We make rescue and inspection equipment and sell it through dealers. Ambulance services want a multi-rotor delivery drone that flies a defibrillator to a bystander, and the same customers inspect bridges with a camera.

1. Carry a pocket defibrillator, 133 x 126 x 50 mm and 0.75 kg, in a padded case that can hold 1.15 kg in all. Lower the case from a 20 m hover within 45 s.
2. Fly for half an hour fully loaded, on 44.4 V battery power that suits our dealers' chargers. They plan on an average draw of 1,000 W.
3. Take-off mass at most 10 kg, with camera and loaded case.
4. Stand and start on a 1.4 m square pad, rotors included, and be no taller than 0.7 m.
5. Give zoom, thermal and wide pictures and a measured distance. The steadied camera must turn full circle and look from 25° below the horizon to straight up.
6. Go through a car's 1.0 m wide load opening. One person prepares it for that without tools.
7. Survive a landing at 2 g. Hold the case at 3 g, and keep holding it if power fails.
8. Work in rain, IPX4.
9. Dealers must be able to change a blade, leg or camera with hand tools, without opening the body.
10. We plan 5,000 a year at a factory cost of EUR 6,000 or less, without the defibrillator.
11. Our trade is moulded plastics and light-metal parts. We have no carbon-fibre shop and don't want to depend on one. Assembly is by hand, with bench presses.

## Design

**What half an hour in the air demands**

Two packs with bought 12-cell stacks hold 2 x 274 = 548 Wh. That takes chargers that go up to 52.8 V; the mean voltage is then about 46.2 V. Usual 44.4 V chargers stop at 50.4 V and leave these packs part-filled: do the dealers' go higher? At 1,000 W, half an hour takes 500 Wh. Hover power rises with mass to the power 1.5, so 10 kg would need 17 % more than 9 kg and land after 28 minutes. I therefore design for 9.0 kg with the defibrillator aboard; 1.15 kg in the case and all wiring make it 9.5 kg.

- Hover: 9 x 9.81 / 4 = 22 N a rotor. Full thrust is 45 N, twice that.
- Landing at 2 g: about 90 N on each skid.
- Case at 3 g: 1.5 kg on the line gives 45 N.

**Choosing the layout**

| Question | Chosen | Alternative, and why it loses |
|---|---|---|
| Rotors | Four, 533 mm across | Six on the same pad shrink to about 435 mm. Disc area stays near 0.9 m², but two more drives add about 0.9 kg and cut the flight to 28 min |
| Camera | Above the nose | Below the nose, the hull hides the view straight up, and the belly is needed for the case |
| Energy | Two packs | One pack saves about 1.35 kg, but 274 Wh lasts only some 21 min |
| Arms | Aluminium tube, 22 x 1 | A moulded nylon tube, 22 x 3, weighs a third more and bends about four times as far |

The motors hang under the arm tips, which leaves the pods' tops free for link and satellite aerials. Each rotor is canted 4° about its arm. In hover that adds 22 x sin 4° x 0.45 m = 0.7 N m of yaw torque to the rotor's own 0.62.

**Arms that fold and stay shut**

At full thrust the fold sees 45 N x 286 mm = 12.9 N m. The tube's section modulus is 331 mm³, so nominal stress is 39 MPa, with more at the 3 mm cross hole. 6061-T6 yields near 276 MPa.

A 3 mm steel pin joins fork and tongue. A ribbed sleeve with an M34 x 1.5 thread draws their faces together with about 590 N at 3 N m. Acting 16 mm from the far edge, that balances 9.4 N m: more than hover's 6.3 N m, less than full thrust. The faces' lower edge opens from about 3 N m, so already in hover, and above 9.4 N m the sleeve takes the extra pull, so the joint needs a load test. The sleeve is moulded nylon, which creeps: how much of its pull lasts must be worked out, and below about 390 N, which hover needs, the sleeve must be metal. A catch must keep the sleeve from turning back, as faces that open and close can shake it loose. Its form is still to be worked out: it has to hold at whatever angle the sleeve ends up tight, and open by hand.

Six turns free the sleeve, which slides back on to the arm. The pins lean 15°, so the front pods fold low and the rear ones high, and they pass each other.

**Torque, axis by axis**

| Axis | Needed | Available |
|---|---|---|
| Rotor | 0.62 N m in hover, 1.27 at 45 N | 0.8 rated, 1.3 peak |
| Winch | 14.7 N x 19 mm = 0.28 N m | 0.4 rated; brake 0.06 x 19 = 1.14 |
| Pan, roll, tilt | about 0.04 N m if 0.8 kg sits 5 mm off axis | 0.1 rated, 0.2 peak |

At full thrust the rotor motor has only 2 % in hand, on an estimated torque. Thrust and heating must be measured on a stand, and a stronger motor chosen if it falls short. Each rotor shaft runs in two 688 bearings, and thrust presses its collar against the lower one. One motor cartridge serves all three gimbal axes. Separate sizes would multiply parts and fixtures, which the cost aim doesn't allow.

**Lowering the case and holding it**

The spool takes 22 m of 0.8 mm line. A 14:50 gear pair and a 3 mm lead screw move the guide 0.84 mm a turn, so turns lie side by side. The docked hook hangs on a solenoid pin that reaches 1.9 mm under its barb. The solenoid pulls only 0.6 N, so the winch first lifts the hook 0.7 mm to unload the pin. Under the lid, an aluminium cross leads the pull out toward the case's walls.

**Legs and camera mount**

At the collar's mouth a landing bends the strut with 90 N x 94 mm = 8.4 N m, or 25 MPa. A strap under the belly ties both leg sockets together, so the hull doesn't carry their outward pull alone. The camera's spider hangs from two trestles on four silicone dampers.

**Materials and processes at 5,000 a year**

| Pieces | Material | Process and what it asks |
|---|---|---|
| Hull, deck, spine, pods | PA6-GF30 | Injection moulding; thin even walls, draft, tongue-and-groove seams |
| Nose, roof | PC-ABS | Injection moulding; a slide for the nose's top holes |
| Blades | PA6-GF30 | Injection moulding, gated at the root so fibres follow the span |
| Bulkhead, leg sockets, trestles, spider, gimbal shells | A380 | Die casting; draft, holes drilled afterwards |
| Arm tubes, struts, skids | 6061-T6 | Sawn; arm tubes drilled, struts slotted |
| Hinges, motor housings | 6061-T6 | Turned; bearing seats bored |
| Shafts | 303 stainless | Turned and ground |
| Hub plates | 5052-H32 | Stamped |
| Winch frame and bracket | 5052-H32 | Laser-cut and bent |
| Case, inserts | Foam | Pressed in heated moulds |

The cost aim also makes one fork and one tube drilling serve left and right. Motor kits, cell stacks, camera modules, winch gearmotor, bearings and fasteners are bought.

**Wires**

Supply, bus and aerial leads run inside the arm tubes, with a braid across the fold. Hover draws 23 A and full thrust 66 A for seconds, against two 35 A pack fuses. The winch cable and one aerial lead run outside, down the right side.

**Assembly and service**

1. Press one bearing into the motor base, then the shaft with that bearing's inner ring backed, then the second bearing by both rings. No press force crosses the balls.
2. Build the arms, lay them in the hull with the power board, and close the deck.
3. Add bulkhead, spine, roof and nose, slide in and latch the packs, then fit mount, camera and winch.
4. Fit legs, propellers and case.

Propellers unscrew from below. A thumb screw frees each leg, the right one once its aerial is unplugged, and a threaded ring and a plug free the camera.

**Check against the brief**

| Need | Verdict |
|---|---|
| 1. Case and lowering | Met by calculation: the foam's recess is 133 x 126 x 50 mm, as the defibrillator; 22 m of line; at 400 rpm even the bare core gives 0.5 m/s, or 40 s for 20 m |
| 2. Half an hour, 1,000 W | To be tested with the defibrillator, where 7 % of the energy is spare if the dealers' chargers reach 52.8 V. Missed with the full 1.15 kg: at 9.5 kg only 1 % is left, too little to land safely. The packs need larger cells; their size must be worked out, as their weight raises the draw. At about 1,080 W that already misses the planned 1,000 W by 8 %: mass must come down to 9 kg, or the dealers must say whether they can plan on more |
| 3. Mass | Met as modelled: about 9.1 kg with the defibrillator and all wiring, 9.5 kg with 1.15 kg in the case. Larger cells and a parachute together take it past 10 kg unless weight is saved |
| 4. Size | Met: 1.26 x 1.12 m; 0.64 m high at the camera's worst angle |
| 5. Camera | Met: 30° down to 120° up, pan 320° each way; zoom, thermal and wide cameras and a 1,200 m laser rangefinder |
| 6. Car | Width met: with the arms folded, even a blade pointing straight out ends within 445 mm of the centre line, which keeps the width to 0.89 m. One person without tools isn't shown: the sleeves take 3 N m by hand, to be tried once their catch is designed |
| 7. Landing | To be tested: the struts have ample margin, but hull, sockets and tees need a drop test |
| 7. Holding | Met by calculation on the line: the brake holds without power, on a full spool 0.06 x 19 / 0.019 m = 60 N against 45 N at 3 g. One of 0.04 N m would slip at 40 N, or 2.7 g. I allow 10 g for the stronger brake; its maker must confirm that, and that it fits the same housing. The docked pin and the case's foam lid and zip are to be tested at 3 g |
| 8. Rain | To be tested. Boards are varnished before they go in, and seams are sealed. The deck's top reaches 134 mm ahead of the centre, so that it carries the nose's foam seal all round; 6 mm less would leave the seal's front strip unsupported |
| 9. Dealer service | Met; blades are balanced in pairs, so for a damaged blade the dealer changes the whole propeller, which two screws hold |
| 10. Volume and cost | Processes suit 5,000 a year. Cost isn't shown: parts, tooling and assembly hours must be priced against EUR 6,000; shared arm parts and the common gimbal motor serve the aim |
| 11. No carbon fibre | Met |

Weak spots that remain:

- Aluminium arms on a moulded hull are springy. I estimate a first mode near 15 Hz, against 53 Hz rotor speed in hover. A vibration test must confirm it, and the flight control be tuned to it.
- Four rotors leave no spare if one fails. A parachute that opens by itself must be added and tried from 20 m. Its weight must be saved elsewhere: at 10 kg half an hour takes 586 Wh, and even if larger cells use up the 0.5 kg left, at today's 217 Wh/kg the packs hold about 657 Wh, just 11 % to spare. The model below still lacks the larger cells, the parachute and the sleeves' catch, and all three hold up its release.
- The docked case clears flat ground by only 17 mm. It covers the belly's stereo cameras, so landing with the case needs its own trial. The ground rangefinder sits far enough ahead to clear the case's handle by 3 mm; 10 mm further back, the handle would stand under its edge.

design.py (build123d, millimetres) builds the pieces and their assembly, and ends with product, the parts list, where each made piece names the folder of its shop programs. Part 1 of 5:

FILE: design.py
"""Delivery quadcopter: folding airframe, upward camera gimbal, belly winch and defibrillator case.
The nose points to -y, the aircraft's left is +x."""

import math

from build123d import *


# ---- Airframe. Heights on the body count from the plane of the arms.
ARM_Z = 268
BELLY, DECK, HULL_WALL, WALL, RIB = -32, 20, 2, 1.8, 1.5
HULL_SIDE = [(47.4, -136, 15), (73, -93, 15), (68, -68, 20), (53, -42, 20), (53, 66, 30), (65, 98, 15), (42, 132, 15)]
HULL_SCREWS = [(26, -117), (56, -87), (44, 80), (17, 119)]
LUG_SCREWS, LUG_T, LUG_W = [(43, -11), (43, 11)], 6, 34
LUG_SEAT = LUG_T / 2 - 0.12  # the lug's drafted face at its screws
BELLY_SCREWS, DRAINS = [(26, -50), (26, 22)], [(14, -104), (20, 87)]
TIE_W, TIE_T, TIE_SCREW, TIE_Z = 14, 1.52, (60, 0), BELLY + 1.8  # strap from leg to leg, sunk in the belly
LIP_H, LIP_PLAY, SEAM_SKIRT, SEAM_WALL = 1.5, 0.1, 1.05, 2.1  # tongue and groove of the sealed seams
BOSS, PILOT, SMALL_PILOT = 6.2, 2.3, 1.7  # for thread-forming screws 2.9 and 2.2
SEAT_688, SEAT_128, SEAT_686 = 15.99, 11.99, 12.99  # M7 seats for the ball bearings
JOURNAL, PRESS, SLIP = 0.004, 0.03, 0.2  # on the diameter: ground k5 journal, ground press fit, play in a moulded hole
NOSE_BACK, GASKET_T, GASKET_GAP, SEAL_T = 72, 1, 0.7, 4  # the foam is squeezed by 30 %
NOSE_ROWS = [(NOSE_BACK + GASKET_GAP, 66, 137, 12), (88, 64.5, 136.7, 12), (124, 42, 136.1, 8), (131, 37, 135, 8), (134, 32, 131, 6)]  # ahead, half width, top, corner
NOSE_FRONT = NOSE_ROWS[-1][0]
EYE, EYE_AHEAD, PILOT_EYE, RANGER, RANGER_PITCH = (51, 114), 127, (0, 115), (23, 114), 13
NOSE_SCREW, NOSE_POST = (41, 53), 14
NOSE_COVERS = [(48, 98, 118), (107, 117, 91)]  # foot, top and front of side covers and port flaps; moulded on
GIMBAL_PORT = (0, -98)
DECK_HATCH, SPRUE_PAD, RAIL_H, BUTTON, BUTTON_D = (0, -99), (24, 0), 1.7, (0, 120), 12
BULKHEAD_T, BULKHEAD_FOOT, FOOT_T, BULKHEAD_WAY = 2, (49, -79), 3, (0, 125)
FIN_HEIGHTS, FAN_PITCH, FAN_GAP, FAN_WAY = range(42, 107, 8), 24, 3, (38, 94)
ROOF_FLOOR, ROOF_SEAM, ROOF_TOP = 112.3, 125, 137
ROOF_W, ROOF_FRONT, ROOF_REAR = 114, -70, 117
ROOF_SCREWS = [(41, 35), (41, 98)]
SPINE_W, SPINE_FRONT, SPINE_REAR, SPINE_DRAFT = 32, -55, 112, 0.6
SPINE_SCREWS = [(0, -35), (0, 30), (0, 92)]
SPINE_VENTS, SPINE_DRAIN = (30, 36, 96, 102), (8, SPINE_REAR - 1)
LENS, RANGE_LENS, LONG_BASE, SHORT_BASE, BAR_DEPTH, BAR_SUNK = 9, 5, 118, 56, 8, 0.55  # stereo bars
SIDE_BAR_Y, TOP_BAR_Y, BELLY_BAR_Y = 9, 72, 69
BEACON, ADAPTER, ADAPTER_PLUG, ADAPTER_SMA = (0, -15), (-42, 2), (-46, -27), (-46, -15.5)
PACK_X, PACK_Y, PACK_Z, PACK_W, PACK_L, PACK_H = 46, 31, 66, 58, 162, 88
CONTACT_Z, CONTACT_Y = 30, -56.5
LATCH_GAP, LATCH_T, LATCH_H, DETENT_R, DETENT_GAP, BALL_Z, BALL_SUNK = 1, 4.5, 13, 10, 0.25, 0.92, 0.6
SOUNDER_Y, SOUNDER_D, SOUNDER_L, SOUNDER_NECK = -165, 44, 74, 14
INERTIAL = (0, -118)

# ---- Arms: rotor x, y, heading, fold to rotor, cant of the rotor, roll of the fold's pin
FRONT_ARM, REAR_ARM, CANT, PIN_ROLL = 286, 257, 4, 15
ARMS = [(361, -291, -31, FRONT_ARM, -CANT, -PIN_ROLL), (-361, -291, 211, FRONT_ARM, CANT, 180 + PIN_ROLL),
        (316, 294, 34, REAR_ARM, CANT, 180 - PIN_ROLL), (-316, 294, 146, REAR_ARM, -CANT, PIN_ROLL)]
TUBE, TUBE_WALL, TUBE_END = 22, 1, -15
HINGE_D, HINGE_BORE, HINGE_PIN, PIN_OFF, KNUCKLE, KNUCKLE_W = 32, 17, 3, 12, 3, 7
FOLD, FOLD_RELIEF, RELIEF_FLOOR, BUSH_BORE, BUSH_L = 110, 5.7, 5.2, 5.2, 5
SPIGOT, FORK_L, STUB_END, STUB_ROOT, FORK_SCREW, FORK_SEAT = 26, 65, -41, -71, -52, 17
FORK_RECESS_D, FORK_RECESS, TONGUE_RECESS = 23.5, (-47, -10), (7, 14)  # they lighten the fold
TONGUE_L, TONGUE_SPIGOT, SLEEVE_MOUTH, SLEEVE_NOSE, SLEEVE_TRAVEL = 17, 30, -16, 22, 27
SLEEVE_THREAD, SLEEVE_PITCH, SLEEVE_MINOR, THREAD_START, THREAD_END, TAP_END = 34, 1.5, 32.5, -17.5, -7, -4.5
FRICTION_GROOVE, FRICTION_RING, BORE_FLARE = (11.5, 14.15), (29, 2), 0.5  # O-ring 29 x 2, squeezed by 21 %
TUBE_PIN, TUBE_PIN_AT, POD_PEG = 3, 7, -33  # pin and peg that set the rotor's cant
POD_W, POD_L, SNOUT_END, SKIRT_Z, TOWER_X, TOWER_TOP = 30, 58, -40, -24, 16, 30
CAP_SCREWS, CAP_SEAT = [(x, y) for x in (-23, -11) for y in (-16.3, 16.3)], 5
MOTOR_SCREWS, MOTOR_SEAT = [(x, y) for x in (-12, 12) for y in (-24.5, 24.5)], -21
LAMP_W, LAMP_H, LAMP_Z = 11, 26, 5
MAST_H, RADOME_D, RADOME_H, DISH_H = 61, 50, 35, 5

# ---- Rotor drive, measured down from the tube's axis
MOTOR_D, BASE_T, BEARING_TUBE, TUBE_FOOT = 66, 3, 20, -41
STATOR_D, STATOR_H, STATOR_TOP, SLOTS, POLES = 60, 9, -29.5, 24, 28
RING_BORE, RING_SEAT, RING_TOP, RING_FOOT = 63.6, 63.69, -27.5, -40
BELL_FLOOR, BELL_FOOT, HUB_TOP, BELL_VENTS, VENT_CIRCLE, VENT_D = -44, -46.5, -53.5, 8, 21, 11
SHAFT, SHAFT_TOP, SHAFT_BORE, SHAFT_BORE_END, LEAD_HOLE, LEAD_HOLE_D = 8, -21.8, 4.2, -49, (20, 0), 8
BEARING_SEAT, HUB_SEAT = SHAFT + JOURNAL, SHAFT + PRESS  # on the rotors' and the gimbal's shafts
HUB_PILOT, PILOT_END, PAD_T, PAD_GAP = 5, -64, 2.5, 2  # the thermal pads are squeezed by 20 %
HUB_T, HUB_GAP, HUB_L, HUB_W, PIVOT, HUB_SCREW, HUB_HOLE, WASHER_T = 1.9, 6, 46, 26, 15.5, 8, 3.2, 0.8
PROP_HEADING, BLADE_FOLD = -38, 118
BLADE_ROWS = [(21, 12, 0, 3.8, 0), (30, 15, 4, 4, 0), (42, 24, 16, 4.2, -1), (58, 38, 24, 4.2, -3), (78, 48, 24, 4, -4), (102, 50, 21, 3.8, -4), (135, 46, 16.5, 3.3, -3),
              (170, 40, 13.5, 2.8, -2), (205, 32, 11, 2.3, -2), (235, 24, 10, 1.9, -3), (256, 16, 9, 1.5, -5), (266.5, 8, 8.5, 1.2, -8)]  # 21 x 10 inch: radius, chord, angle, thickness, sweep

# ---- Legs; lengths count up the strut from the skid's axis
SKID_X, SKID_Z, SKID_D, SKID_L, SPLAY = 191, 12, 16, 322, 25
STRUT_FOOT, STRUT_TOP, SOCKET_MOUTH, SOCKET_TOP, LEG_LOCK = 11, 276, 222, 294, (20.5, 231)
SOCKET_BORE, SLIT_TOP, EAR_HALF, EAR_HOLE, KEY_AT, KEY_SLOT = TUBE + 0.2, 256, 5, 5.4, STRUT_TOP - 3, 3.175
TEE_L, TEE_H, STEADY_AT, STEADY_EAR, STEADY_SCREWS, AERIAL_Y = 56, 38, 106.5, 18.3, (8, 26), -37
STEADY_PAD_AT, STEADY_PAD_T = -63.8, 8

# ---- Camera mount, from the pan axis at the roof's level
PAN_Y = -123
REAR_FOOT, FRONT_FOOT, FRONT_FOOT_Z, FOOT_TOP, FOOT_SPLIT, ROD = (41, 70), (34, 3), -0.75, 13, 6.5, 4.4
DAMPER_R, DAMPER_Z, DAMPER_LEAN, DAMPER_SPAN, EYE_T, EYE_NODE, DAMPER_NECK = 76, 32, 25, 22, 3, 9, 7
SPIDER_Z, SPIDER_T, SOCKET_SCREWS = 26, 3, [(14, 0), (0, 14), (-14, 0), (0, -14)]
SOCKET_H, SOCKET_FLOOR, LOCK_THREAD, STOP_PINS, BRACE_X, FRONT_FORK, REAR_FORK = 9, 3.5, 42, (12, -15), 7, 0.6, 0.05
SOCKET_KEY, KEY_ANGLE, KEY_D, KEY_NOTCH, BASE_SPIGOT = 16.9, 45, 2, 4.5, 5

# ---- Gimbal. One motor cartridge serves all three axes; its sizes run along its own axis
PAN_MOTOR_Z, TILT_Y, TILT_Z = 451, -136, 562
ROLL_MOTOR, TILT_MOTOR, YOKE_HALF, YOKE_BAR = 87, 43, 67, 62  # from the camera's centre
CARTRIDGE, BARREL, CARRIER_BACK, CARRIER_FACE, CUP_FLOOR, CUP_TOP = 34, 38, -3, 4, 13, 17
CARRIER_SCREW, CUP_SCREW, RADIAL_SEAT, RIM_TAP, RIM_DRILL, QUILL, QUILL_BORE = 1.5, 15, 18.5, 13.6, 12.9, SHAFT, 5.5
PAN_RANGE, ROLL_RANGE, TILT_RANGE = (-320, 320), (-90, 60), (-30, 120)
YOKE_MOUTH, STOP_GAP, STOP_BORE, TILT_LUG = 6.5, 0.4, CARTRIDGE + 0.5, 2.4  # the stop lugs lie in the gaps between the barrels
RING_LEDGE, BASE_LUG, ARM_LUG, ARM_MOUTH, RING_TRACK = 5, 6.5, 6.7, 8.2, 36.2  # the pan axis stops through a loose ring
DRIVER_SCREWS, PHASE_PINS = [(0, -14), (0, 14)], [(-3, 9.3), (0, 9.3), (3, 9.3)]
CAMERA_FACE = [(-43, -32, 10), (-4, -32, 6), (8, -40, 6), (43, -40, 10), (43, 37, 7), (-43, 37, 7)]
CAMERA_FRONT, CAMERA_BACK, CAST_WALL = 44, 50, 1.5
ZOOM, THERMAL, LASER, WIDE = (18, 11), (-23, 16), (-18, -13), (5, -19)
LENSES, LASER_WINDOW = [(ZOOM, 39), (THERMAL, 26), (WIDE, 7)], (29, 21)
FACE_SCREWS, OPTICS_T = [(-36, 30), (35.5, 30.5), (-36.5, -8), (34, -29)], 2.28
CAMERA_BOARD_AT = (-5, 12, 6)

# ---- Winch, from the middle of its seam
WINCH_Y, WINCH_Z, TUB_FLOOR, LID_TOP, TRAY_FLOOR, WINCH_WALL = -3, 211, -53, 10, -12, 1.6
WINCH_W, SNOUT_W, SNOUT_FRONT, LOAD_EYE_Y, LOAD_EYE_Z, GROUND_EYE_Y, GROUND_EYE_Z = 110, 48, -171, -98, -28, -144, -21
LID_SCREWS, HUMP_TOP, PORT_Y, PORT_Z = [(46, -35), (45, 41), (15, -159)], 17, 33, -26
BRACKET_HALF, BRACKET_T, HANGERS, HANGER_Z = 42, 1.52, (-45, 28), 17
INLET_Y, OUTLET_Y, MOUTH_Z, MOUTH_D, EYE_Z, THROAT, LINE_EYE, LINE_EYE_T = -98, -5, -65, 27, -33.7, 8.5, 10, 2.5
FRAME_HALF, FRAME_T, FRAME_SCREWS = 17, 1.9, [(10, -26), (10, 29)]
FRAME_Z = TUB_FLOOR + WINCH_WALL
FLOOR, SWITCH_Y = FRAME_Z + FRAME_T, OUTLET_Y - 13
LOCK_Y, LOCK_Z, LOCK_SCREWS, LOCK_HOLE = 19, FLOOR + 6.3, (14, 24), 4.1
MODULE, TEETH, PINION_TEETH, LEVEL_TEETH, PROFILE_SHIFT, LEVEL_ANGLE = 0.8, 50, 14, 50, 0.3, 220
GEAR_X, GEAR_W, PINION_W, LEVEL_W, GEAR_HUB, GEAR_SCREW = -30, 6, 7.5, 7, 10.5, 8.2
CLIP_X, CLIP_GROOVE, LEVEL_CLIP = GEAR_X - PINION_W, 0.75, FRAME_HALF + FRAME_T + 0.7
SPOOL = (20.6, -7)
WINCH_MOTOR = (SPOOL[0] - MODULE * TEETH, SPOOL[1])
LEVEL_CENTRES = MODULE * (PINION_TEETH + LEVEL_TEETH) / 2
LEVEL_SCREW = (SPOOL[0] + LEVEL_CENTRES * math.cos(math.radians(LEVEL_ANGLE)), SPOOL[1] + LEVEL_CENTRES * math.sin(math.radians(LEVEL_ANGLE)))
LEVEL_D, LEVEL_SEAT, GUIDE_SPAN, GUIDE_EYE, GUIDE_STROKE, GEARBOX_SCREWS = 5, 6, 10, 6, 22.5, (-10, 10)
GUIDE_ROD = (LEVEL_SCREW[0] - GUIDE_SPAN, LEVEL_SCREW[1])
DRIVE_CHEEK = [(36, -44), (36, -23, 4), (31, 5, 5), (-35, 5, 5), (-35, -24, 4), (-33, -40, 4), (-33, -44)]
IDLE_CHEEK = [(36, -44), (36, -23, 4), (31, 5, 5), (8, 5, 5), (-5, -16, 3), (-15, -23, 3), (-33, -38, 3), (-33, -44)]
CHEEK_WINDOW, CHEEK_WINDOW_D = (20, -30), 18
SPOOL_BORE, SPOOL_CORE, SPOOL_FULL, SPOOL_FLANGE, SPOOL_W, LINE_L = 6.03, 24, 38, 42, 24, 22000

# ---- Case
CASE_Z, CASE_W, CASE_L, CASE_H, CASE_WALL, ZIP_H = 61.5, 194, 204, 84, 5, 2
LUG_H, LUG_SPIGOT, SPIGOT_L, CASE_FEET = 15, 10, CASE_WALL, [(60, -65), (60, 65)]
PANEL_W, PANEL_H, PANEL_SEAM, PANEL_T, HANDLE_PLATE = 156, 28.7, 0.6, 2, (122, 30)
HOOK_PIN, HOOK_PIN_Z, HOOK_TURN, PIN_EYE, PULL_RING, PLATE_T = 5, 22, 50, 7.3, (19, 1.5), 1.52
AED = (133, 126, 50)

# ---- Boards: outline, thickness, screw holes
POWER_BOARD, POWER_Z, POWER_SCREWS, PACK_INLET, INLET_PITCH = (74, 112, 1.6), -18, [(31, -30), (31, 30)], (24, 10), 7.2
FLIGHT_BOARD, FLIGHT_Z, FLIGHT_GAP, FLIGHT_SCREWS, NOSE_SOCKETS = (64, 90, 1.6), 73, 7, [(27, -40), (27, 40)], (24, -24, -8, 8)
ROOF_BOARD, ROOF_BOARD_Z, ROOF_BOARD_SCREWS = (56, 60, 1.6), 121, [(23, -25), (23, 25)]
ESC_T, ESC_GAP, ESC_SCREWS = 1.2, 3, [(0, -17), (0, 17)]
ESC_OUTLINE = [(-24, -9, 2), (-12, -19, 2), (-4, -19), (-3, -20.5), (3, -20.5), (4, -19), (12, -19, 2), (23, -11, 2), (23, -6, 1), (15, -6, 1),
               (15, 6, 1), (23, 6, 1), (23, 11, 2), (12, 19, 2), (4, 19), (3, 20.5), (-3, 20.5), (-4, 19), (-12, 19, 2), (-24, 9, 2)]
LAMP_BOARD, CAMERA_BOARD, CAMERA_BOARD_SCREWS = (12, 26, 1), (44, 44, 1.2), [(-18, -18), (18, 18)]
DRIVER_D, DRIVER_BORE, DRIVER_T, DRIVER_SOCKET = 33.4, 8, 1, 11
WINCH_BOARD, WINCH_BOARD_AT, WINCH_BOARD_SCREWS = (40, 46, 1.2), (0, -64, -4), [(15.5, -3)]

# ---- Pin orders of the sockets
CAN_NETS, PHASE_NETS, FEED_NETS, SPEAKER_NETS = ["CAN_H", "CAN_L"], ["U", "V", "W"], ["+24V", "GND"], ["SPK+", "SPK-"]
LAMP_NETS, FAN_NETS, LOCK_NETS, INERTIAL_NETS = ["+12V", "LAMP"], ["+5V", "FAN"], ["+24V", "LOCK"], ["+5V", *CAN_NETS, "GND"]
AXIS_NETS, PACK_NETS, BUTTON_NETS = ["AXIS_H", "AXIS_L"], [*CAN_NETS, "WAKE"], ["WAKE", "GND"]
DATA_NETS, GIMBAL_NETS = [*CAN_NETS, "BELLY-", "BELLY+", "RADIO-", "RADIO+"], ["+17V", "GND", *AXIS_NETS, "D-", "D+"]
ROOF_NETS = ["+24V", "GND", "+5V", "GND", "BEACON", "D-", "D+", "PORT-", "PORT+", "+24V"]
PORT_NETS, WINCH_NETS = ["PORT24", "PORT24", "GND", "GND", "PORT-", "PORT+"], [*FEED_NETS, "COMMAND", "REPLY", "D-", "D+"]
WINCH_MOTOR_NETS, ENCODER_NETS = ["M1", "M2", "+24V", "BRAKE"], ["+5V", "GND", "COUNT_A", "COUNT_B"]
RANGE_NETS, DOCK_NETS = ["+5V", "RANGE_ASK", "RANGE", "GND"], ["+5V", "DOCKED", "GND"]
USB_NETS = {k: ["+5V", f"D{k}-", f"D{k}+", "GND"] for k in (1, 2, 3, 4)}

ADD, CUT, KEEP = Mode.ADD, Mode.SUBTRACT, Mode.INTERSECT
X, Y, Z = Vector(1, 0, 0), Vector(0, 1, 0), Vector(0, 0, 1)
FRONT, SIDE = Plane.XZ, Plane.YZ  # sketch planes whose normals point ahead and to the left


# ---- Sketches and features

def polar(r, angle):
    return r * math.cos(math.radians(angle)), r * math.sin(math.radians(angle))


def both(points):
    """The points and their mirror images across the centre line."""
    return [(side * x, y) for x, y in points for side in (1, -1)]


def oblong(w, h, r=0, x=0, y=0):
    return [(x + a * w / 2, y + b * h / 2, r) for a, b in ((-1, -1), (1, -1), (1, 1), (-1, 1))]


def mirrored(half):
    return half + [(-p[0], *p[1:]) for p in reversed(half)]


def corners(points):
    """Each corner with its radius and the directions of the edges that meet there."""
    spots = [Vector(p[0], p[1]) for p in points]
    for k, p in enumerate(points):
        yield spots[k], p[2] if len(p) > 2 else 0, (spots[k] - spots[k - 1]).normalized(), (spots[(k + 1) % len(spots)] - spots[k]).normalized()


def inset(points, by):
    """An anticlockwise outline, moved inward."""
    moved = []
    for spot, r, before, after in corners(points):
        spot += Z.cross(before + after) * (by / (1 + before.dot(after)))
        moved.append((spot.X, spot.Y, r and max(r - by * math.copysign(1, before.cross(after).Z), 0.3)))
    return moved


def sketch(points):
    """A face from corners (x, y) and rounded corners (x, y, radius)."""
    edges, ends = [], []
    for spot, r, before, after in corners(points):
        half = math.acos(max(-1, min(1, before.dot(after)))) / 2
        start, end = spot - before * r * math.tan(half), spot + after * r * math.tan(half)
        ends.append((start, end, r and Edge.make_three_point_arc(start, spot + (after - before).normalized() * r * (1 / math.cos(half) - 1), end)))
    for (_, end, arc), (start, _, _) in zip(ends, ends[1:] + ends[:1]):
        edges += [arc] if arc else []
        edges += [Edge.make_line(end, start)] if (start - end).length > 1e-6 else []
    return Face(Wire(edges))


def lofted(rows, on=Plane.XY, mode=ADD):
    """Loft through rows of (height, outline)."""
    loft([on.offset(z) * sketch(points) for z, points in rows], ruled=True, mode=mode)


def pad(points, start, end, draft=0, on=Plane.XY, mode=ADD):
    """Extrude an outline; with draft it narrows toward its end."""
    if draft:
        lofted([(start, points), (end, inset(points, abs(end - start) * math.tan(math.radians(draft))))], on, mode)
    else:
        extrude(on.offset(start) * sketch(points), amount=end - start, dir=on.z_dir, mode=mode)


def posts(spots, d, start, end, draft=0, on=Plane.XY, mode=ADD):
    """A pattern of round bosses, d across at their start."""
    length, way = abs(end - start), on.z_dir * math.copysign(1, end - start)
    tip = d / 2 - length * math.tan(math.radians(draft))
    seats = [Plane(on.from_local_coords((x, y, start)), x_dir=on.x_dir, z_dir=way) for x, y in spots]
    add([Solid.make_cone(d / 2, tip, length, seat) if draft else Solid.make_cylinder(d / 2, length, seat) for seat in seats], mode=mode)


def holes(spots, d, start, end, draft=0, on=Plane.XY):
    posts(spots, d, start, end, draft, on, CUT)


def turned(profile, on=Plane.XY, mode=ADD):
    """Revolve a profile of (radius, height) about the plane's normal."""
    revolve(on * (Plane.XZ * sketch(profile)), Axis(on.origin, on.z_dir), mode=mode)


def on_spot(plane, spot):
    return Plane(plane.from_local_coords(spot), plane.x_dir, plane.z_dir)


def shell(skin, room, forms=False):
    """A moulding is its skin less the room inside; the toolmaker asks for the two forms."""
    if forms:
        return skin.part, room.part
    with BuildPart() as piece:
        add(skin.part)
        add(room.part, mode=CUT)
    return piece.part


def seam_lip(plan, z=0):
    """The tongue on the inner half of a lower shell's rim; the shell's room hollows it."""
    pad(inset(plan, SEAM_SKIRT + LIP_PLAY), z, z + LIP_H, 2)


def seam_groove(plan, z=0):
    """Room in the upper shell for the tongue and its bead of sealant."""
    extrude(Plane.XY.offset(z) * (sketch(inset(plan, SEAM_SKIRT)) - sketch(inset(plan, SEAM_WALL + 4 * LIP_PLAY))), amount=LIP_H + 3 * LIP_PLAY, dir=Z)


def lip_gap(x, y, w, l, on=Plane.XY):
    """The tongue stops where something passes through the seam."""
    pad(oblong(w, l, 0, x, y), 0, LIP_H + 0.5, on=on)


def place(origin, axis=Z, across=None):
    return Plane(Vector(origin), x_dir=across, z_dir=axis).location


CENTRE = [(0, 0)]

# ---- Where the sub-assemblies stand
BODY = Pos(0, 0, ARM_Z)
FOLDS = [Pos(x, y) * Rot(0, 0, heading) * Pos(-length, 0) for x, y, heading, length, _, _ in ARMS]  # on the body
HINGES = [BODY * fold * Rot(arm[5], 0, 0) for fold, arm in zip(FOLDS, ARMS)]
PODS = [Pos(x, y, ARM_Z) * Rot(0, 0, heading) * Rot(cant, 0, 0) for x, y, heading, _, cant, _ in ARMS]
ROTORS = [pod * Rot(0, 0, PROP_HEADING - arm[2]) for pod, arm in zip(PODS, ARMS)]
BLADES = [rotor * Rot(0, 0, turn) * Pos(PIVOT, 0, HUB_TOP - HUB_T - HUB_GAP / 2) for rotor in ROTORS for turn in (0, 180)]
LAMPS = [pod * place((POD_L / 2, 0, LAMP_Z), X, Y) for pod in PODS]
LEGS = [Rot(0, 0, turn) * Pos(SKID_X, 0, SKID_Z) * Rot(0, -SPLAY, 0) for turn in (0, 180)]
PACKS = [BODY * Pos(side * PACK_X, PACK_Y, PACK_Z) for side in (1, -1)]
LATCH = Pos(0, SPINE_REAR, ROOF_FLOOR) * Rot(-SPINE_DRAFT, 0, 0) * place((0, 0, PACK_Z - ROOF_FLOOR), Y, X)  # on the body
MOUNT = BODY * Pos(0, PAN_Y, ROOF_TOP)
DAMPERS = [Rot(0, 0, turn) * Pos(DAMPER_R, 0, DAMPER_Z) * Rot(0, -DAMPER_LEAN, 0) for turn in (-45, -135, 45, 135)]  # on the mount
GIMBAL_SOCKET = MOUNT * Pos(0, 0, SPIDER_Z + SPIDER_T / 2)
CAMERA = Pos(0, TILT_Y, TILT_Z)
AXES = [Pos(0, PAN_Y, PAN_MOTOR_Z), CAMERA * place((0, ROLL_MOTOR, 0), -Y, X), CAMERA * place((-TILT_MOTOR, 0, 0), -X, Y)]
CUPS = [AXES[0], AXES[1] * Rot(0, 0, 90), AXES[2] * Rot(0, 0, 90)]
IDLER = CAMERA * place((TILT_MOTOR, 0, 0), X, Y)
WINCH = Pos(0, WINCH_Y, WINCH_Z)
CASE = Pos(0, WINCH_Y + OUTLET_Y, CASE_Z)


# ---- Body

def bar_windows(base, start, end, on, mode):
    """Openings for a stereo bar's two cameras and its rangefinder."""
    posts(both([(base / 2, 0)]), LENS + SLIP, start, end, on=on, mode=mode)
    posts(both([(4, 0)]), RANGE_LENS + SLIP, start, end, on=on, mode=mode)


def arm_stubs(way):
    for fold in FOLDS:
        turned([(0, STUB_END + 1), (15, STUB_END), (16, STUB_END - 1), (17.2, STUB_ROOT), (0, STUB_ROOT)], Plane(fold * SIDE.location))
        posts([(FORK_SCREW, 0)], 7, way * FORK_SEAT, way * 14, -10, Plane(fold))
        holes([(FORK_SCREW, 0)], 3.5, way * FORK_SEAT, way * 12, 1, Plane(fold))


def hull_seats(way):
    """Half seats for the forks, the leg lugs and the sounder."""
    for fold in FOLDS:
        posts(CENTRE, SPIGOT + 0.06, STUB_END + 2, STUB_ROOT - 4, on=Plane(fold * SIDE.location))
    for x, y in both([(53, 0)]):
        pad(oblong(8, LUG_W + 0.6, 0, x, y), -2 * way, way * LUG_T / 2, 2)
    posts(CENTRE, SOUNDER_NECK + 0.1, -HULL_SIDE[0][1] - 6, 2 - HULL_SIDE[0][1], on=FRONT)


def cross_frames(tip, root):
    """Two ribs from lug to lug, which carry the legs' moment across the hull"""
    for _, y in LUG_SCREWS:
        pad(oblong(108, RIB, 0, 0, y), tip, root, -0.6, mode=CUT)


def pack_rails(start, end):
    for x, y in both([(PACK_X - 3.4, 20), (PACK_X + 3.4, 20)]):
        pad(oblong(1.8, 130, 0.6, x, y), start, end, 3)


def belly_plan(by, rake):
    """The hull's outline lower down, where its tail is raked forward."""
    return inset(mirrored([(x, y - rake * (y > 0), r) for x, y, r in HULL_SIDE]), by)


def make_lower_hull(forms=False):
    floor = BELLY + HULL_WALL
    with BuildPart() as skin:
        lofted([(0, belly_plan(0, 0)), (-18, belly_plan(1, 0)), (-26, belly_plan(4.5, 9)), (BELLY, belly_plan(12, 24))])
        arm_stubs(-1)
        split(bisect_by=Plane.XY, keep=Keep.BOTTOM)
        seam_lip(belly_plan(0, 0))
        pad(oblong(110, TIE_W + 0.6), BELLY, TIE_Z, 3, mode=CUT)
        holes(both(DRAINS), 2, BELLY, floor)
        for spots, top in ((HULL_SCREWS, 0), (LUG_SCREWS, -LUG_SEAT)):
            holes(both(spots), 6.2, top - HULL_WALL, BELLY, -0.8)
            holes(both(spots), 3.2, top - HULL_WALL, top)
        holes(both(BELLY_SCREWS), PILOT, BELLY, BELLY + 9, 0.5)
        bar_windows(SHORT_BASE, BELLY, floor, Plane((0, BELLY_BAR_Y, 0)), CUT)
    with BuildPart() as room:
        lofted([(LIP_H, belly_plan(SEAM_WALL, 0)), (-17.2, belly_plan(3, 0)), (-24.4, belly_plan(6, 9)), (floor, belly_plan(12.6, 24))])
        pad(oblong(110, TIE_W + 2 * HULL_WALL), BELLY, TIE_Z + HULL_WALL, 3, mode=CUT)
        for spots, top in ((HULL_SCREWS, 0), (LUG_SCREWS, -LUG_SEAT)):
            holes(both(spots), 9.2, top, BELLY, -0.8)  # screw wells
        cross_frames(POWER_Z - 3, BELLY)
        for x, y in both([(50, y) for _, y in LUG_SCREWS]):
            pad(oblong(8, RIB, 0, x, y), -LUG_T, BELLY, -0.6, mode=CUT)
        for fold in FOLDS:
            for y in (-7, 7):
                pad(oblong(32, RIB, 0, STUB_ROOT - 3, y), -12, BELLY, -0.6, Plane(fold), CUT)  # gussets under the arms
            lip_gap(-FORK_L, 0, 40, SPIGOT + 0.4, Plane(fold))
        lip_gap(0, HULL_SIDE[0][1], SOUNDER_NECK + 0.4, 8)
        holes(both(BELLY_SCREWS), BOSS, BELLY + 10.5, BELLY, -1)
        holes(both(POWER_SCREWS), BOSS, POWER_Z, BELLY, -1)
        posts(both(POWER_SCREWS), PILOT, POWER_Z, floor, 0.5)
        hull_seats(-1)
    return shell(skin, room, forms)


def make_deck(forms=False):
    plan, fixings = mirrored(HULL_SIDE), SPINE_SCREWS + both([BULKHEAD_FOOT])
    with BuildPart() as skin:
        lofted([(0, plan), (18, inset(plan, 0.6)), (DECK, inset(plan, 2))])
        arm_stubs(1)
        split(bisect_by=Plane.XY, keep=Keep.TOP)
        pack_rails(DECK, DECK + RAIL_H)
        posts([SPRUE_PAD], 4, DECK, DECK + RAIL_H, 3)
        pad(oblong(26, 18, 4, *DECK_HATCH), DECK, DECK - HULL_WALL, 2, mode=CUT)
        for x, y in both([(PACK_X, CONTACT_Y)]):
            pad(oblong(16.2, 7.2, 1, x, y), DECK, DECK - HULL_WALL, mode=CUT)
        holes(fixings, PILOT, DECK, DECK - 9, 0.5)
        holes([BUTTON], BUTTON_D + SLIP, DECK, DECK - HULL_WALL)
    with BuildPart() as room:
        lofted([(-1, inset(plan, 1.95)), (17, inset(plan, 2.6)), (DECK - HULL_WALL, inset(plan, 3.4))])
        cross_frames(5, DECK)
        holes(both([BULKHEAD_FOOT]), BOSS, DECK - 9, DECK, -1)
        holes(SPINE_SCREWS, BOSS, DECK - 10.5, DECK, -1)  # blind, as the duct above them gets wet
        for spots, foot in ((HULL_SCREWS, -1), (LUG_SCREWS, LUG_SEAT)):
            holes(both(spots), BOSS, foot, DECK, -0.8)
            posts(both(spots), PILOT, foot, DECK - 3, 0.5)
        hull_seats(1)
        seam_groove(plan)
    return shell(skin, room, forms)


def nose_section(half, top, corner, foot):
    return mirrored([(half, foot), (half, top, corner)])


def nose_half(ahead):
    """Half width of the nose on its slanted cheeks."""
    (y0, half0, *_), (y1, half1, *_) = NOSE_ROWS[1:3]
    return half0 + (half1 - half0) * (ahead - y0) / (y1 - y0)


def nose_top_holes(mode=CUT, reach=1):
    """Formed by a slide from above."""
    posts(both([(FRONT_FOOT[0], PAN_Y + FRONT_FOOT[1])]), PILOT - 0.15, ROOF_TOP - 9, ROOF_TOP + reach, -0.5, mode=mode)
    pad(oblong(13.2, 7.2, 1, *GIMBAL_PORT), ROOF_TOP - 3, ROOF_TOP + reach, -1, mode=mode)


def make_nose(forms=False):
    seat = NOSE_BACK + NOSE_POST
    with BuildPart() as skin:
        lofted([(y, nose_section(half, top, r, DECK + (y - NOSE_BACK) / 100)) for y, half, top, r in NOSE_ROWS], FRONT)
        for spot in both([EYE]):
            turned([(0, 84), (13, 84), (12.4, 110, 20), (7.5, EYE_AHEAD, 1), (0, EYE_AHEAD)], on_spot(FRONT, spot))
        for spot in both([NOSE_SCREW]):
            turned([(0, 106), (9, 106), (5, 128, 1), (0, 128)], on_spot(FRONT, spot))
        for low, high, front in NOSE_COVERS:
            rows = [(y, half + 0.5) for y, half, _, _ in NOSE_ROWS[:2]] + [(front, nose_half(front) + 0.5)]
            lofted([(y, oblong(2 * half, high - low - (y - NOSE_BACK) / 25, 0.4, 0, (low + high) / 2)) for y, half in rows], FRONT)
        posts([PILOT_EYE], 28, NOSE_FRONT - 1, NOSE_FRONT + 2, 20, FRONT)
        pad(oblong(14, 28, 6.5, *RANGER), NOSE_FRONT - 1, NOSE_FRONT + 2, 15, FRONT)
        holes([PILOT_EYE], 19.3, NOSE_FRONT + 2, NOSE_FRONT - WALL, 1, FRONT)
        holes([(RANGER[0], RANGER[1] + k * RANGER_PITCH / 2) for k in (1, -1)], 8.3, NOSE_FRONT + 2, NOSE_FRONT - WALL, 1, FRONT)
        holes(both([EYE]), LENS + SLIP, EYE_AHEAD, EYE_AHEAD - WALL, on=FRONT)
        holes(both([NOSE_SCREW]), 6, seat + 2, NOSE_FRONT, -0.6, FRONT)
        holes(both([NOSE_SCREW]), 3.4, seat + 2, seat, on=FRONT)
    with BuildPart() as room:
        rows = [(71, 64.3, 135.2, 10.2), (87.4, 62.7, 134.9, 10.2), (123, 40.5, 134.3, 6.2), (129.8, 35.6, 133.3, 6.2), (NOSE_FRONT - WALL, 31.5, 130.3, 4.5)]
        lofted([(y, nose_section(half, top, r, DECK - 2)) for y, half, top, r in rows], FRONT)
        for spot in both([EYE]):
            turned([(0, 83), (11.2, 83), (10.6, 109.7, 18), (6.1, EYE_AHEAD - WALL), (0, EYE_AHEAD - WALL)], on_spot(FRONT, spot))
        holes(both([NOSE_SCREW]), 9, seat, NOSE_FRONT, -0.6, FRONT)
        for x, _ in both([FRONT_FOOT]):
            pad(oblong(5.4, 12, 1, x, ROOF_TOP - 3), 116.5, NOSE_FRONT, -1, FRONT, CUT)  # ribs for the mount's screws
        nose_top_holes(ADD)
    return shell(skin, room, forms)


FLIGHT_POSTS = [(x, FLIGHT_Z + z) for x, z in both(FLIGHT_SCREWS)]
FAN_POSTS = [(k * FAN_PITCH / 2, PACK_Z + k * FAN_PITCH / 2) for k in (1, -1)]


def make_bulkhead(as_cast=False):
    """The centre frame and heat sink: it shuts the nose, and its fins stand in the air gap behind."""
    back = NOSE_BACK - BULKHEAD_T
    with BuildPart() as frame:
        pad(nose_section(*NOSE_ROWS[0][1:], DECK), NOSE_BACK, back, 3, FRONT)
        for x, z in both([(40, z) for z in FIN_HEIGHTS]):
            pad(oblong(40, 2.6, 0, x, z), back, back - 15, 2.5, FRONT)
        posts(FAN_POSTS, 5.5, back - FAN_GAP, back, -3, FRONT)
        posts(FLIGHT_POSTS, 5.5, NOSE_BACK + FLIGHT_GAP, NOSE_BACK, -3, FRONT)
        posts(both([NOSE_SCREW]), 5.6, NOSE_BACK + NOSE_POST, NOSE_BACK, -2, FRONT)
        for x, _ in both([BULKHEAD_FOOT]):
            pad(oblong(12, FOOT_T + 0.05, 0, x, DECK + FOOT_T / 2 + 0.025), NOSE_BACK, NOSE_BACK + 12, 0.7, FRONT)
        pad(oblong(18, 9, 3, *BULKHEAD_WAY), NOSE_BACK, back, -3, FRONT, CUT)
        holes([FAN_WAY], 4.6, NOSE_BACK, back, -3, FRONT)
        if not as_cast:
            holes(FLIGHT_POSTS, 2.5, NOSE_BACK + FLIGHT_GAP, back - 0.1, on=FRONT)
            holes(FAN_POSTS, 2.5, back - FAN_GAP, NOSE_BACK, on=FRONT)
            holes(both([NOSE_SCREW]), 3, NOSE_BACK + NOSE_POST, NOSE_BACK + NOSE_POST - 8, on=FRONT)
            holes(both([NOSE_SCREW]), 2.5, NOSE_BACK + NOSE_POST, NOSE_BACK + NOSE_POST - 10, on=FRONT)
            holes(both([BULKHEAD_FOOT]), 3.2, DECK - 1, DECK + FOOT_T + 1)
    return frame.part


ROOF_PLAN = mirrored([(ROOF_W / 2, ROOF_FRONT, 7), (ROOF_W / 2, ROOF_REAR, 18)])
ROOF_RIM = inset(ROOF_PLAN, 0.35)  # the roof's blend needs a thicker skirt than nylon does
ROOF_BARS = [(LONG_BASE, Plane((side * (ROOF_W / 2 - 2), SIDE_BAR_Y, ROOF_SEAM), Y, X * side)) for side in (1, -1)] + [(SHORT_BASE, Plane((0, ROOF_REAR - 2, ROOF_SEAM), X, Y))]
ROOF_POSTS = both(ROOF_SCREWS + [(REAR_FOOT[0], PAN_Y + REAR_FOOT[1])])


def roof_openings():
    for base, plane in ROOF_BARS:
        bar_windows(base, -1, 5, plane, ADD)
    pad([(-10, ROOF_SEAM), (-7, ROOF_SEAM - 5), (7, ROOF_SEAM - 5), (10, ROOF_SEAM), (7, ROOF_SEAM + 5), (-7, ROOF_SEAM + 5)], -ROOF_FRONT + 1, -ROOF_FRONT - 4, on=FRONT)


def roof_bezels():
    for base, plane in ROOF_BARS:
        for spot in both([(base / 2, 0)]):
            turned([(0, 1), (8, 1), (6, 3.4), (0, 3.8)], on_spot(plane, spot))


def spine_rear_holes(reach=1):
    """Air inlets, the latch's hole and its four dimples, formed by a slide."""
    for z in SPINE_VENTS:
        pad(oblong(6, 2.5, 1, 8, z), -SPINE_REAR + 3.5, -SPINE_REAR - reach, -1, FRONT)
        pad(oblong(6, 2.5, 1, -8, z), -SPINE_REAR + 3.5, -SPINE_REAR - reach, -1, FRONT)
    posts(CENTRE, 3.95, -4.6, reach, -0.5, Plane(LATCH))
    for k in range(4):
        turned([(0, -0.65), (0.55, -0.65), (1.4, 0.2), (1.4, reach), (0, reach)], on_spot(Plane(LATCH), polar(DETENT_R, 90 * k)))


def spine_front_hole(reach=1):
    posts([(0, PACK_Z)], 22, -SPINE_FRONT - 3.5, -SPINE_FRONT + reach, -1, FRONT)


def make_spine(forms=False):
    """The wall between the packs, which is also the fan's duct, with the roof's tray on top."""
    well = oblong(SPINE_W, SPINE_REAR - SPINE_FRONT, 3.5, 0, (SPINE_FRONT + SPINE_REAR) / 2)
    floor = ROOF_FLOOR + WALL
    with BuildPart() as skin:
        lofted([(ROOF_SEAM, ROOF_PLAN), (115, inset(ROOF_PLAN, 0.3)), (ROOF_FLOOR, inset(ROOF_PLAN, 3))])
        roof_bezels()
        split(bisect_by=Plane.XY.offset(ROOF_SEAM), keep=Keep.BOTTOM)
        seam_lip(ROOF_RIM, ROOF_SEAM)
        pad(well, ROOF_FLOOR, DECK, SPINE_DRAFT)
        pack_rails(ROOF_FLOOR, ROOF_FLOOR - 1.9)
        posts(ROOF_POSTS, BOSS, ROOF_SEAM + LIP_H, ROOF_TOP - WALL, 0.8)
        holes(SPINE_SCREWS, 3.2, DECK, DECK + WALL)
        for x, y in both([SPINE_DRAIN]):
            pad(oblong(6, 10, 1, x, y), DECK, DECK + 5, 3, mode=CUT)  # scuppers: rain that the fan draws in runs out over the deck
    with BuildPart() as room:
        lofted([(ROOF_SEAM + LIP_H, inset(ROOF_RIM, SEAM_WALL)), (115.8, inset(ROOF_RIM, 2.2)), (floor, inset(ROOF_PLAN, 3.8))])
        pad(inset(well, 1.6), floor, DECK + WALL, SPINE_DRAFT)
        holes(ROOF_POSTS, BOSS, ROOF_SEAM + LIP_H, floor, -0.8)
        posts(ROOF_POSTS, PILOT, ROOF_TOP - WALL, floor + 1, 0.5)
        holes(both(ROOF_BOARD_SCREWS), 4.8, ROOF_BOARD_Z, floor, -1)
        posts(both(ROOF_BOARD_SCREWS), SMALL_PILOT, ROOF_BOARD_Z, floor, 0.5)
        for x, y in both([(24, TOP_BAR_Y)]):
            pad(oblong(1.5, 12, 0.5, x, y), ROOF_SEAM, floor, -0.8, mode=CUT)  # ribs under the top bar
        pad(oblong(7.6, 4, 0.8, 0, SPINE_REAR - 2.4), PACK_Z + 6, DECK, -SPINE_DRAFT, mode=CUT)  # land for the latch's insert
        roof_openings()
        lip_gap(0, ROOF_FRONT, 20.4, 8, Plane.XY.offset(ROOF_SEAM))
        for base, plane in ROOF_BARS:
            for x, wide in [(0, 13.6), *both([(base / 2, LENS + 0.6)])]:
                lip_gap(x, 0, wide, 6, Plane(plane.origin, plane.x_dir, Z))
        spine_rear_holes()
        spine_front_hole()
    return shell(skin, room, forms)


def make_roof(forms=False):
    with BuildPart() as skin:
        lofted([(ROOF_SEAM, ROOF_PLAN), (134, inset(ROOF_PLAN, 0.3)), (ROOF_TOP, inset(ROOF_PLAN, 3))])
        roof_bezels()
        split(bisect_by=Plane.XY.offset(ROOF_SEAM), keep=Keep.TOP)
        holes(ROOF_POSTS, 3.2, ROOF_TOP, ROOF_TOP - WALL)
        holes([BEACON], 14 + SLIP, ROOF_TOP, ROOF_TOP - WALL)
        pad(oblong(8.2, 12.2, 1, ADAPTER[0] + 5, ADAPTER[1]), ROOF_TOP, ROOF_TOP - WALL, mode=CUT)
        bar_windows(SHORT_BASE, ROOF_TOP, ROOF_TOP - WALL, Plane((0, TOP_BAR_Y, 0)), CUT)
    with BuildPart() as room:
        lofted([(ROOF_SEAM - 1, inset(ROOF_PLAN, 1.77)), (133.2, inset(ROOF_PLAN, 2.07)), (ROOF_TOP - WALL, inset(ROOF_PLAN, 3.8))])
        roof_openings()
        seam_groove(ROOF_RIM, ROOF_SEAM)
    return shell(skin, room, forms)


def make_beacon_lens(forms=False):
    with BuildPart() as skin:
        turned([(0, -WALL), (6.95, -WALL), (7, 0), (9, 0), (8.9, 1.2), (7, 1.4), (6.2, 4.5, 2), (0, 4.5)])
    with BuildPart() as room:
        turned([(0, -2), (5.7, -2), (5, 3.2, 1), (0, 3.2)])
    return shell(skin, room, forms)


def make_pack_shell(side, forms=False):
    """Half of a battery's case; the two rims make the tongues that run between the rails."""
    half, plan = PACK_W / 2, oblong(PACK_L, PACK_H, 6)
    face = [(-PACK_L / 2 + 20, -PACK_H / 2 + 6, 4), (PACK_L / 2 - 3, -PACK_H / 2 + 6, 4), (PACK_L / 2 - 3, PACK_H / 2 - 5, 4), (-PACK_L / 2 + 20, PACK_H / 2 - 5, 4)]
    with BuildPart() as skin:
        lofted([(0, plan), (side * (half - 6), inset(plan, 0.4)), (side * half, face)], SIDE)
        pad(oblong(PACK_L - 16, PACK_H + 4, 1), 0, side * 2.2, 1, SIDE)
    with BuildPart() as room:
        lofted([(-side, inset(plan, 1.5)), (side * (half - 7), inset(plan, 1.9)), (side * (half - 1.5), inset(face, 0.7))], SIDE)
        pad(oblong(8, 10.3, 0, -PACK_L / 2, CONTACT_Z + 3 - PACK_Z), -side, side * 10.1, 0.6, SIDE)
    return shell(skin, room, forms)


def make_pack_shell_left(forms=False):
    return make_pack_shell(1, forms)


def make_pack_shell_right(forms=False):
    return make_pack_shell(-1, forms)


DETENTS = both([(DETENT_R, 0)])


def make_pack_latch(as_moulded=False):
    with BuildPart() as latch:
        pad(oblong(68, 20, 8), 0, LATCH_T, 2)
        for x, y in both([(21, 0)]):
            pad(oblong(20, 3, 1.2, x, y), LATCH_T, LATCH_H, 2)
        posts(DETENTS, 10, LATCH_T, LATCH_H, 1)
        holes(DETENTS, 3.8, 0, LATCH_H, -0.6)
        if not as_moulded:
            holes(DETENTS, 5, 0, LATCH_H)
        holes(CENTRE, 4 + SLIP, 0, LATCH_T, -0.5)
    return latch.part


def make_sounder_shell(forms=False):
    """Half of the ribbed drum ahead of the hull, which houses the warning speaker."""
    r, end, neck = SOUNDER_D / 2, SOUNDER_L / 2, HULL_SIDE[0][1] - SOUNDER_Y
    ribs = [p for x in (-28, -17, -6, 6, 17, 28) for p in ((r, x - 1.6), (r + 0.7, x - 0.9), (r + 0.7, x + 0.9), (r, x + 1.6))]
    with BuildPart() as skin:
        turned([(0, -end - 1), (r, -end, 4), *ribs, (r, end, 4), (0, end + 1)], SIDE)
        pad(oblong(48, neck, 3, 0, neck / 2), 0, 17, 2)
        turned([(0, -neck + 1), (7, -neck + 1), (7, -neck - 2.6), (9, -neck - 2.9), (9, -neck - 4.4), (0, -neck - 5)], FRONT)
        split(bisect_by=Plane.XY, keep=Keep.TOP)
    with BuildPart() as room:
        turned([(0, -end + 0.8), (r - WALL, -end + WALL, 2.2), (r - WALL, end - WALL, 2.2), (0, end - 0.8)], SIDE)
        pad(oblong(48 - 2 * WALL, neck - 2 * WALL, 1.2, 0, neck / 2), 0, 17 - WALL, 2)
        posts(CENTRE, 10, -neck + 4, -neck - 6, on=FRONT)
        for y, high in ((-10, 9), (-5, 13), (0, 14), (5, 13), (10, 9)):
            pad(oblong(SOUNDER_L + 6, 2.4, 0, 0, y), -1, high, 1)  # sound slots
    return shell(skin, room, forms)


# ---- Arms

LAND = HINGE_D / 2 - 0.05
FORK_PROFILE = [(12.5, -FORK_L), (SPIGOT / 2, -FORK_L + 0.5), (SPIGOT / 2, -34), (17.5, -29.5), (17.5, -25.5), (14, -22), (14, -19.5), (SLEEVE_THREAD / 2, THREAD_START),
                (SLEEVE_THREAD / 2, THREAD_END), (LAND, THREAD_END + 1), (LAND, KNUCKLE - 0.5), (LAND - 0.5, KNUCKLE)]
FORK_BORE = [(TUBE / 2 - TUBE_WALL + 0.5, -FORK_L), (TUBE / 2 - TUBE_WALL, 0.5 - FORK_L), (TUBE / 2 - TUBE_WALL, FORK_RECESS[1]), (HINGE_BORE / 2, -7)]
TONGUE_PROFILE = [(LAND - 0.5, -KNUCKLE), (LAND, -KNUCKLE + 0.5), (LAND, TONGUE_L - 0.5), (LAND - 0.5, TONGUE_L), (9.9, TONGUE_L), (9.9, TONGUE_L + TONGUE_SPIGOT - 0.4), (9.5, TONGUE_L + TONGUE_SPIGOT)]
TONGUE_BORE = [(9.2, TONGUE_L + TONGUE_SPIGOT), (9, TONGUE_L + TONGUE_SPIGOT - 0.5), (9, 6), (HINGE_BORE / 2, 4)]


def bore_mouth(way):
    """The bore flares toward the fold, where the wires bend."""
    return [(HINGE_BORE / 2 + BORE_FLARE, way * KNUCKLE), (HINGE_BORE / 2 + BORE_FLARE, 0), (HINGE_BORE / 2, -way * 2)]

def make_hinge_fork():
    with BuildPart() as fork:
        turned([*FORK_PROFILE, *bore_mouth(1), *FORK_BORE[::-1]], SIDE)
        holes(CENTRE, FORK_RECESS_D, *FORK_RECESS, on=SIDE)
        pad(oblong(30, 40, 0, PIN_OFF - KNUCKLE - 15), 0, KNUCKLE, on=SIDE, mode=CUT)  # butting face
        pad(oblong(14, KNUCKLE_W + 0.1, 0, PIN_OFF), -FOLD_RELIEF, KNUCKLE, on=SIDE, mode=CUT)
        holes([(0, PIN_OFF)], HINGE_PIN - 0.02, -20, 20)
        for roll in (PIN_ROLL, -PIN_ROLL):  # two pairs of M3, so that one fork serves either side
            holes([(FORK_SCREW, 0)], 3, -20, 20, on=Plane.XY.rotated((roll, 0, 0)))
    return fork.part


def make_hinge_tongue():
    with BuildPart() as tongue:
        turned([*TONGUE_PROFILE, *TONGUE_BORE, *bore_mouth(-1)[::-1]], SIDE)
        turned([(r, FRICTION_GROOVE[k]) for r, k in ((FRICTION_RING[0] / 2, 0), (HINGE_D, 0), (HINGE_D, 1), (FRICTION_RING[0] / 2, 1))], SIDE, CUT)
        pad(oblong(30, 40, 0, PIN_OFF - KNUCKLE - 15), -KNUCKLE, 0, on=SIDE, mode=CUT)  # butting face
        for side in (1, -1):
            pad(oblong(12, 14, 0, RELIEF_FLOOR + 6, side * (KNUCKLE_W / 2 + 7)), -KNUCKLE, FOLD_RELIEF, on=SIDE, mode=CUT)
        holes(CENTRE, FORK_RECESS_D, *TONGUE_RECESS, on=SIDE)
        holes([(0, PIN_OFF)], HINGE_PIN + 0.03, -20, 20)
        holes([(TONGUE_L + TUBE_PIN_AT, 0)], TUBE_PIN - 0.02, -20, 20)
    return tongue.part


def make_lock_sleeve(forms=False):
    """A union nut: it screws on to the fork and draws the tongue by its shoulder against the butting face, 590 N at 3 N m."""
    with BuildPart() as skin:
        turned([(0, SLEEVE_MOUTH), (19.8, SLEEVE_MOUTH), (19.7, -14), (19.2, -13.5), (18.1, 17), (13.5, SLEEVE_NOSE), (0, SLEEVE_NOSE)], SIDE)
        for k in range(12):
            pad(oblong(3, 3.6, 0.8, 18.1), -14, 14.5, 0.7, Plane(SIDE.location * Rot(0, 0, 30 * k + 15)))  # grip ribs
    with BuildPart() as room:
        turned([(0, SLEEVE_MOUTH - 1), (16.35, SLEEVE_MOUTH - 1), (16.05, TONGUE_L), (11.3, TONGUE_L), (11.2, SLEEVE_NOSE + 1), (0, SLEEVE_NOSE + 1)], SIDE)
        if not forms:
            posts(CENTRE, SLEEVE_THREAD, SLEEVE_MOUTH, TAP_END, on=SIDE)
    return shell(skin, room, forms)


def make_tube(d, length):
    with BuildPart() as tube:
        with BuildSketch():
            Circle(d / 2)
            Circle(d / 2 - TUBE_WALL, mode=CUT)
        extrude(amount=length)
    return tube.part


def peg_planes(arm):
    """The ways in which the pegs of the left and the right pod point; with both holes, one tube serves either side."""
    return [Plane(Rot(0, 0, cant - roll - 90) * SIDE.location) for _, _, _, length, cant, roll in ARMS if length == arm]


def make_arm_tube(arm):
    with BuildPart() as tube:
        add(make_tube(TUBE, arm - TONGUE_L + TUBE_END))
        holes([(0, TUBE_PIN_AT)], TUBE_PIN, -TUBE, TUBE, on=FRONT)
        for plane in peg_planes(arm):
            holes([(0, arm - TONGUE_L + POD_PEG)], TUBE_PIN, 0, TUBE, on=plane)
    return tube.part


def make_front_arm_tube():
    return make_arm_tube(FRONT_ARM)


def make_rear_arm_tube():
    return make_arm_tube(REAR_ARM)


POD_PLAN = oblong(POD_L, POD_W, 7)
TOWER_PLAN = oblong(25, POD_W - 1, 6.5, TOWER_X)
SNOUT = [(0, SNOUT_END - 1), (13, SNOUT_END), (13.5, SNOUT_END + 1), (13.8, -24), (0, -24)]


def lamp_notch(start, end):
    pad(oblong(8, LAMP_W + 0.1, 0, POD_L / 2), end, start, -0.6)


def make_pod(forms=False):
    """The motor's mount: a skirt over the speed controller, and a saddle that is bonded to the tube."""
    with BuildPart() as skin:
        turned([(0, SKIRT_Z), (MOTOR_D / 2, SKIRT_Z), (32.3, -20, 2), (14, -11), (0, -11)])
        pad(POD_PLAN, 0, -22, -1)
        posts(CAP_SCREWS, 5.4, 0, -21, -1)
        turned(SNOUT, SIDE)
        split(bisect_by=Plane.XY, keep=Keep.BOTTOM)
        seam_lip(POD_PLAN)
        pad(inset(POD_PLAN, SEAM_WALL), 0, LIP_H, mode=CUT)
        pad(oblong(8, TUBE + 0.4, 0, -POD_L / 2), 0, LIP_H, mode=CUT)
        posts(CENTRE, TUBE + 0.04, SNOUT_END - 2, TUBE_END + 0.5, on=SIDE, mode=CUT)
        posts([(POD_PEG, 0)], TUBE_PIN - 0.05, -TUBE / 2 - 0.5, 1.5 - TUBE / 2, 1)
        pad(oblong(8, LAMP_W + 0.1, 0, POD_L / 2), LAMP_Z - LAMP_H / 2, 2, -0.6, mode=CUT)
        holes(CAP_SCREWS, SMALL_PILOT + 0.05, 0, -14, 0.5)
        holes(MOTOR_SCREWS, 6, MOTOR_SEAT, -10, -1)
        holes(MOTOR_SCREWS, 3.4, MOTOR_SEAT, SKIRT_Z)
    with BuildPart() as room:
        turned([(0, SKIRT_Z - 1), (31.3, SKIRT_Z - 1), (30.7, -21.2), (13, -12.5), (0, -12.5)])
        pad(inset(POD_PLAN, SEAM_WALL), 0, -22, -1)
        holes(MOTOR_SCREWS, 9, SKIRT_Z - 1, -10, -1)
        pad(oblong(1.8, POD_W + 4, 0, TUBE_END - 2), -13.2, 1, -0.6, mode=CUT)  # saddle
    return shell(skin, room, forms)


def make_pod_cap(forms=False):
    tower = inset(TOWER_PLAN, -0.4)
    with BuildPart() as skin:
        lofted([(0, POD_PLAN), (9, inset(POD_PLAN, 0.4)), (14.5, inset(POD_PLAN, 4))])
        lofted([(0, tower), (TOWER_TOP, TOWER_PLAN)])
        turned(SNOUT, SIDE)
        split(bisect_by=Plane.XY, keep=Keep.TOP)
        posts(CAP_SCREWS, 5.4, 0, CAP_SEAT, 1)
        pad(inset(TOWER_PLAN, 1.5), TOWER_TOP, TOWER_TOP + 2, 3)  # spigot for the mast or the dish
        holes(CAP_SCREWS, 4.6, CAP_SEAT, 16, -1)
        holes(CAP_SCREWS, 2.5, CAP_SEAT, 0, 0.6)
    with BuildPart() as room:
        lofted([(-1, inset(POD_PLAN, 1.75)), (8.4, inset(POD_PLAN, 2.2)), (12.7, inset(POD_PLAN, 5))])
        lofted([(-1, inset(tower, WALL)), (TOWER_TOP - WALL, inset(TOWER_PLAN, WALL))])
        pad(inset(TOWER_PLAN, 2.9), TOWER_TOP - WALL, TOWER_TOP + 3, 1)
        holes(CAP_SCREWS, 7.2, -1, 16, -1)
        posts(CENTRE, TUBE + 0.04, SNOUT_END - 2, TUBE_END + 0.5, on=SIDE)
        lamp_notch(-1, LAMP_Z + LAMP_H / 2)
        seam_groove(POD_PLAN)
    return shell(skin, room, forms)
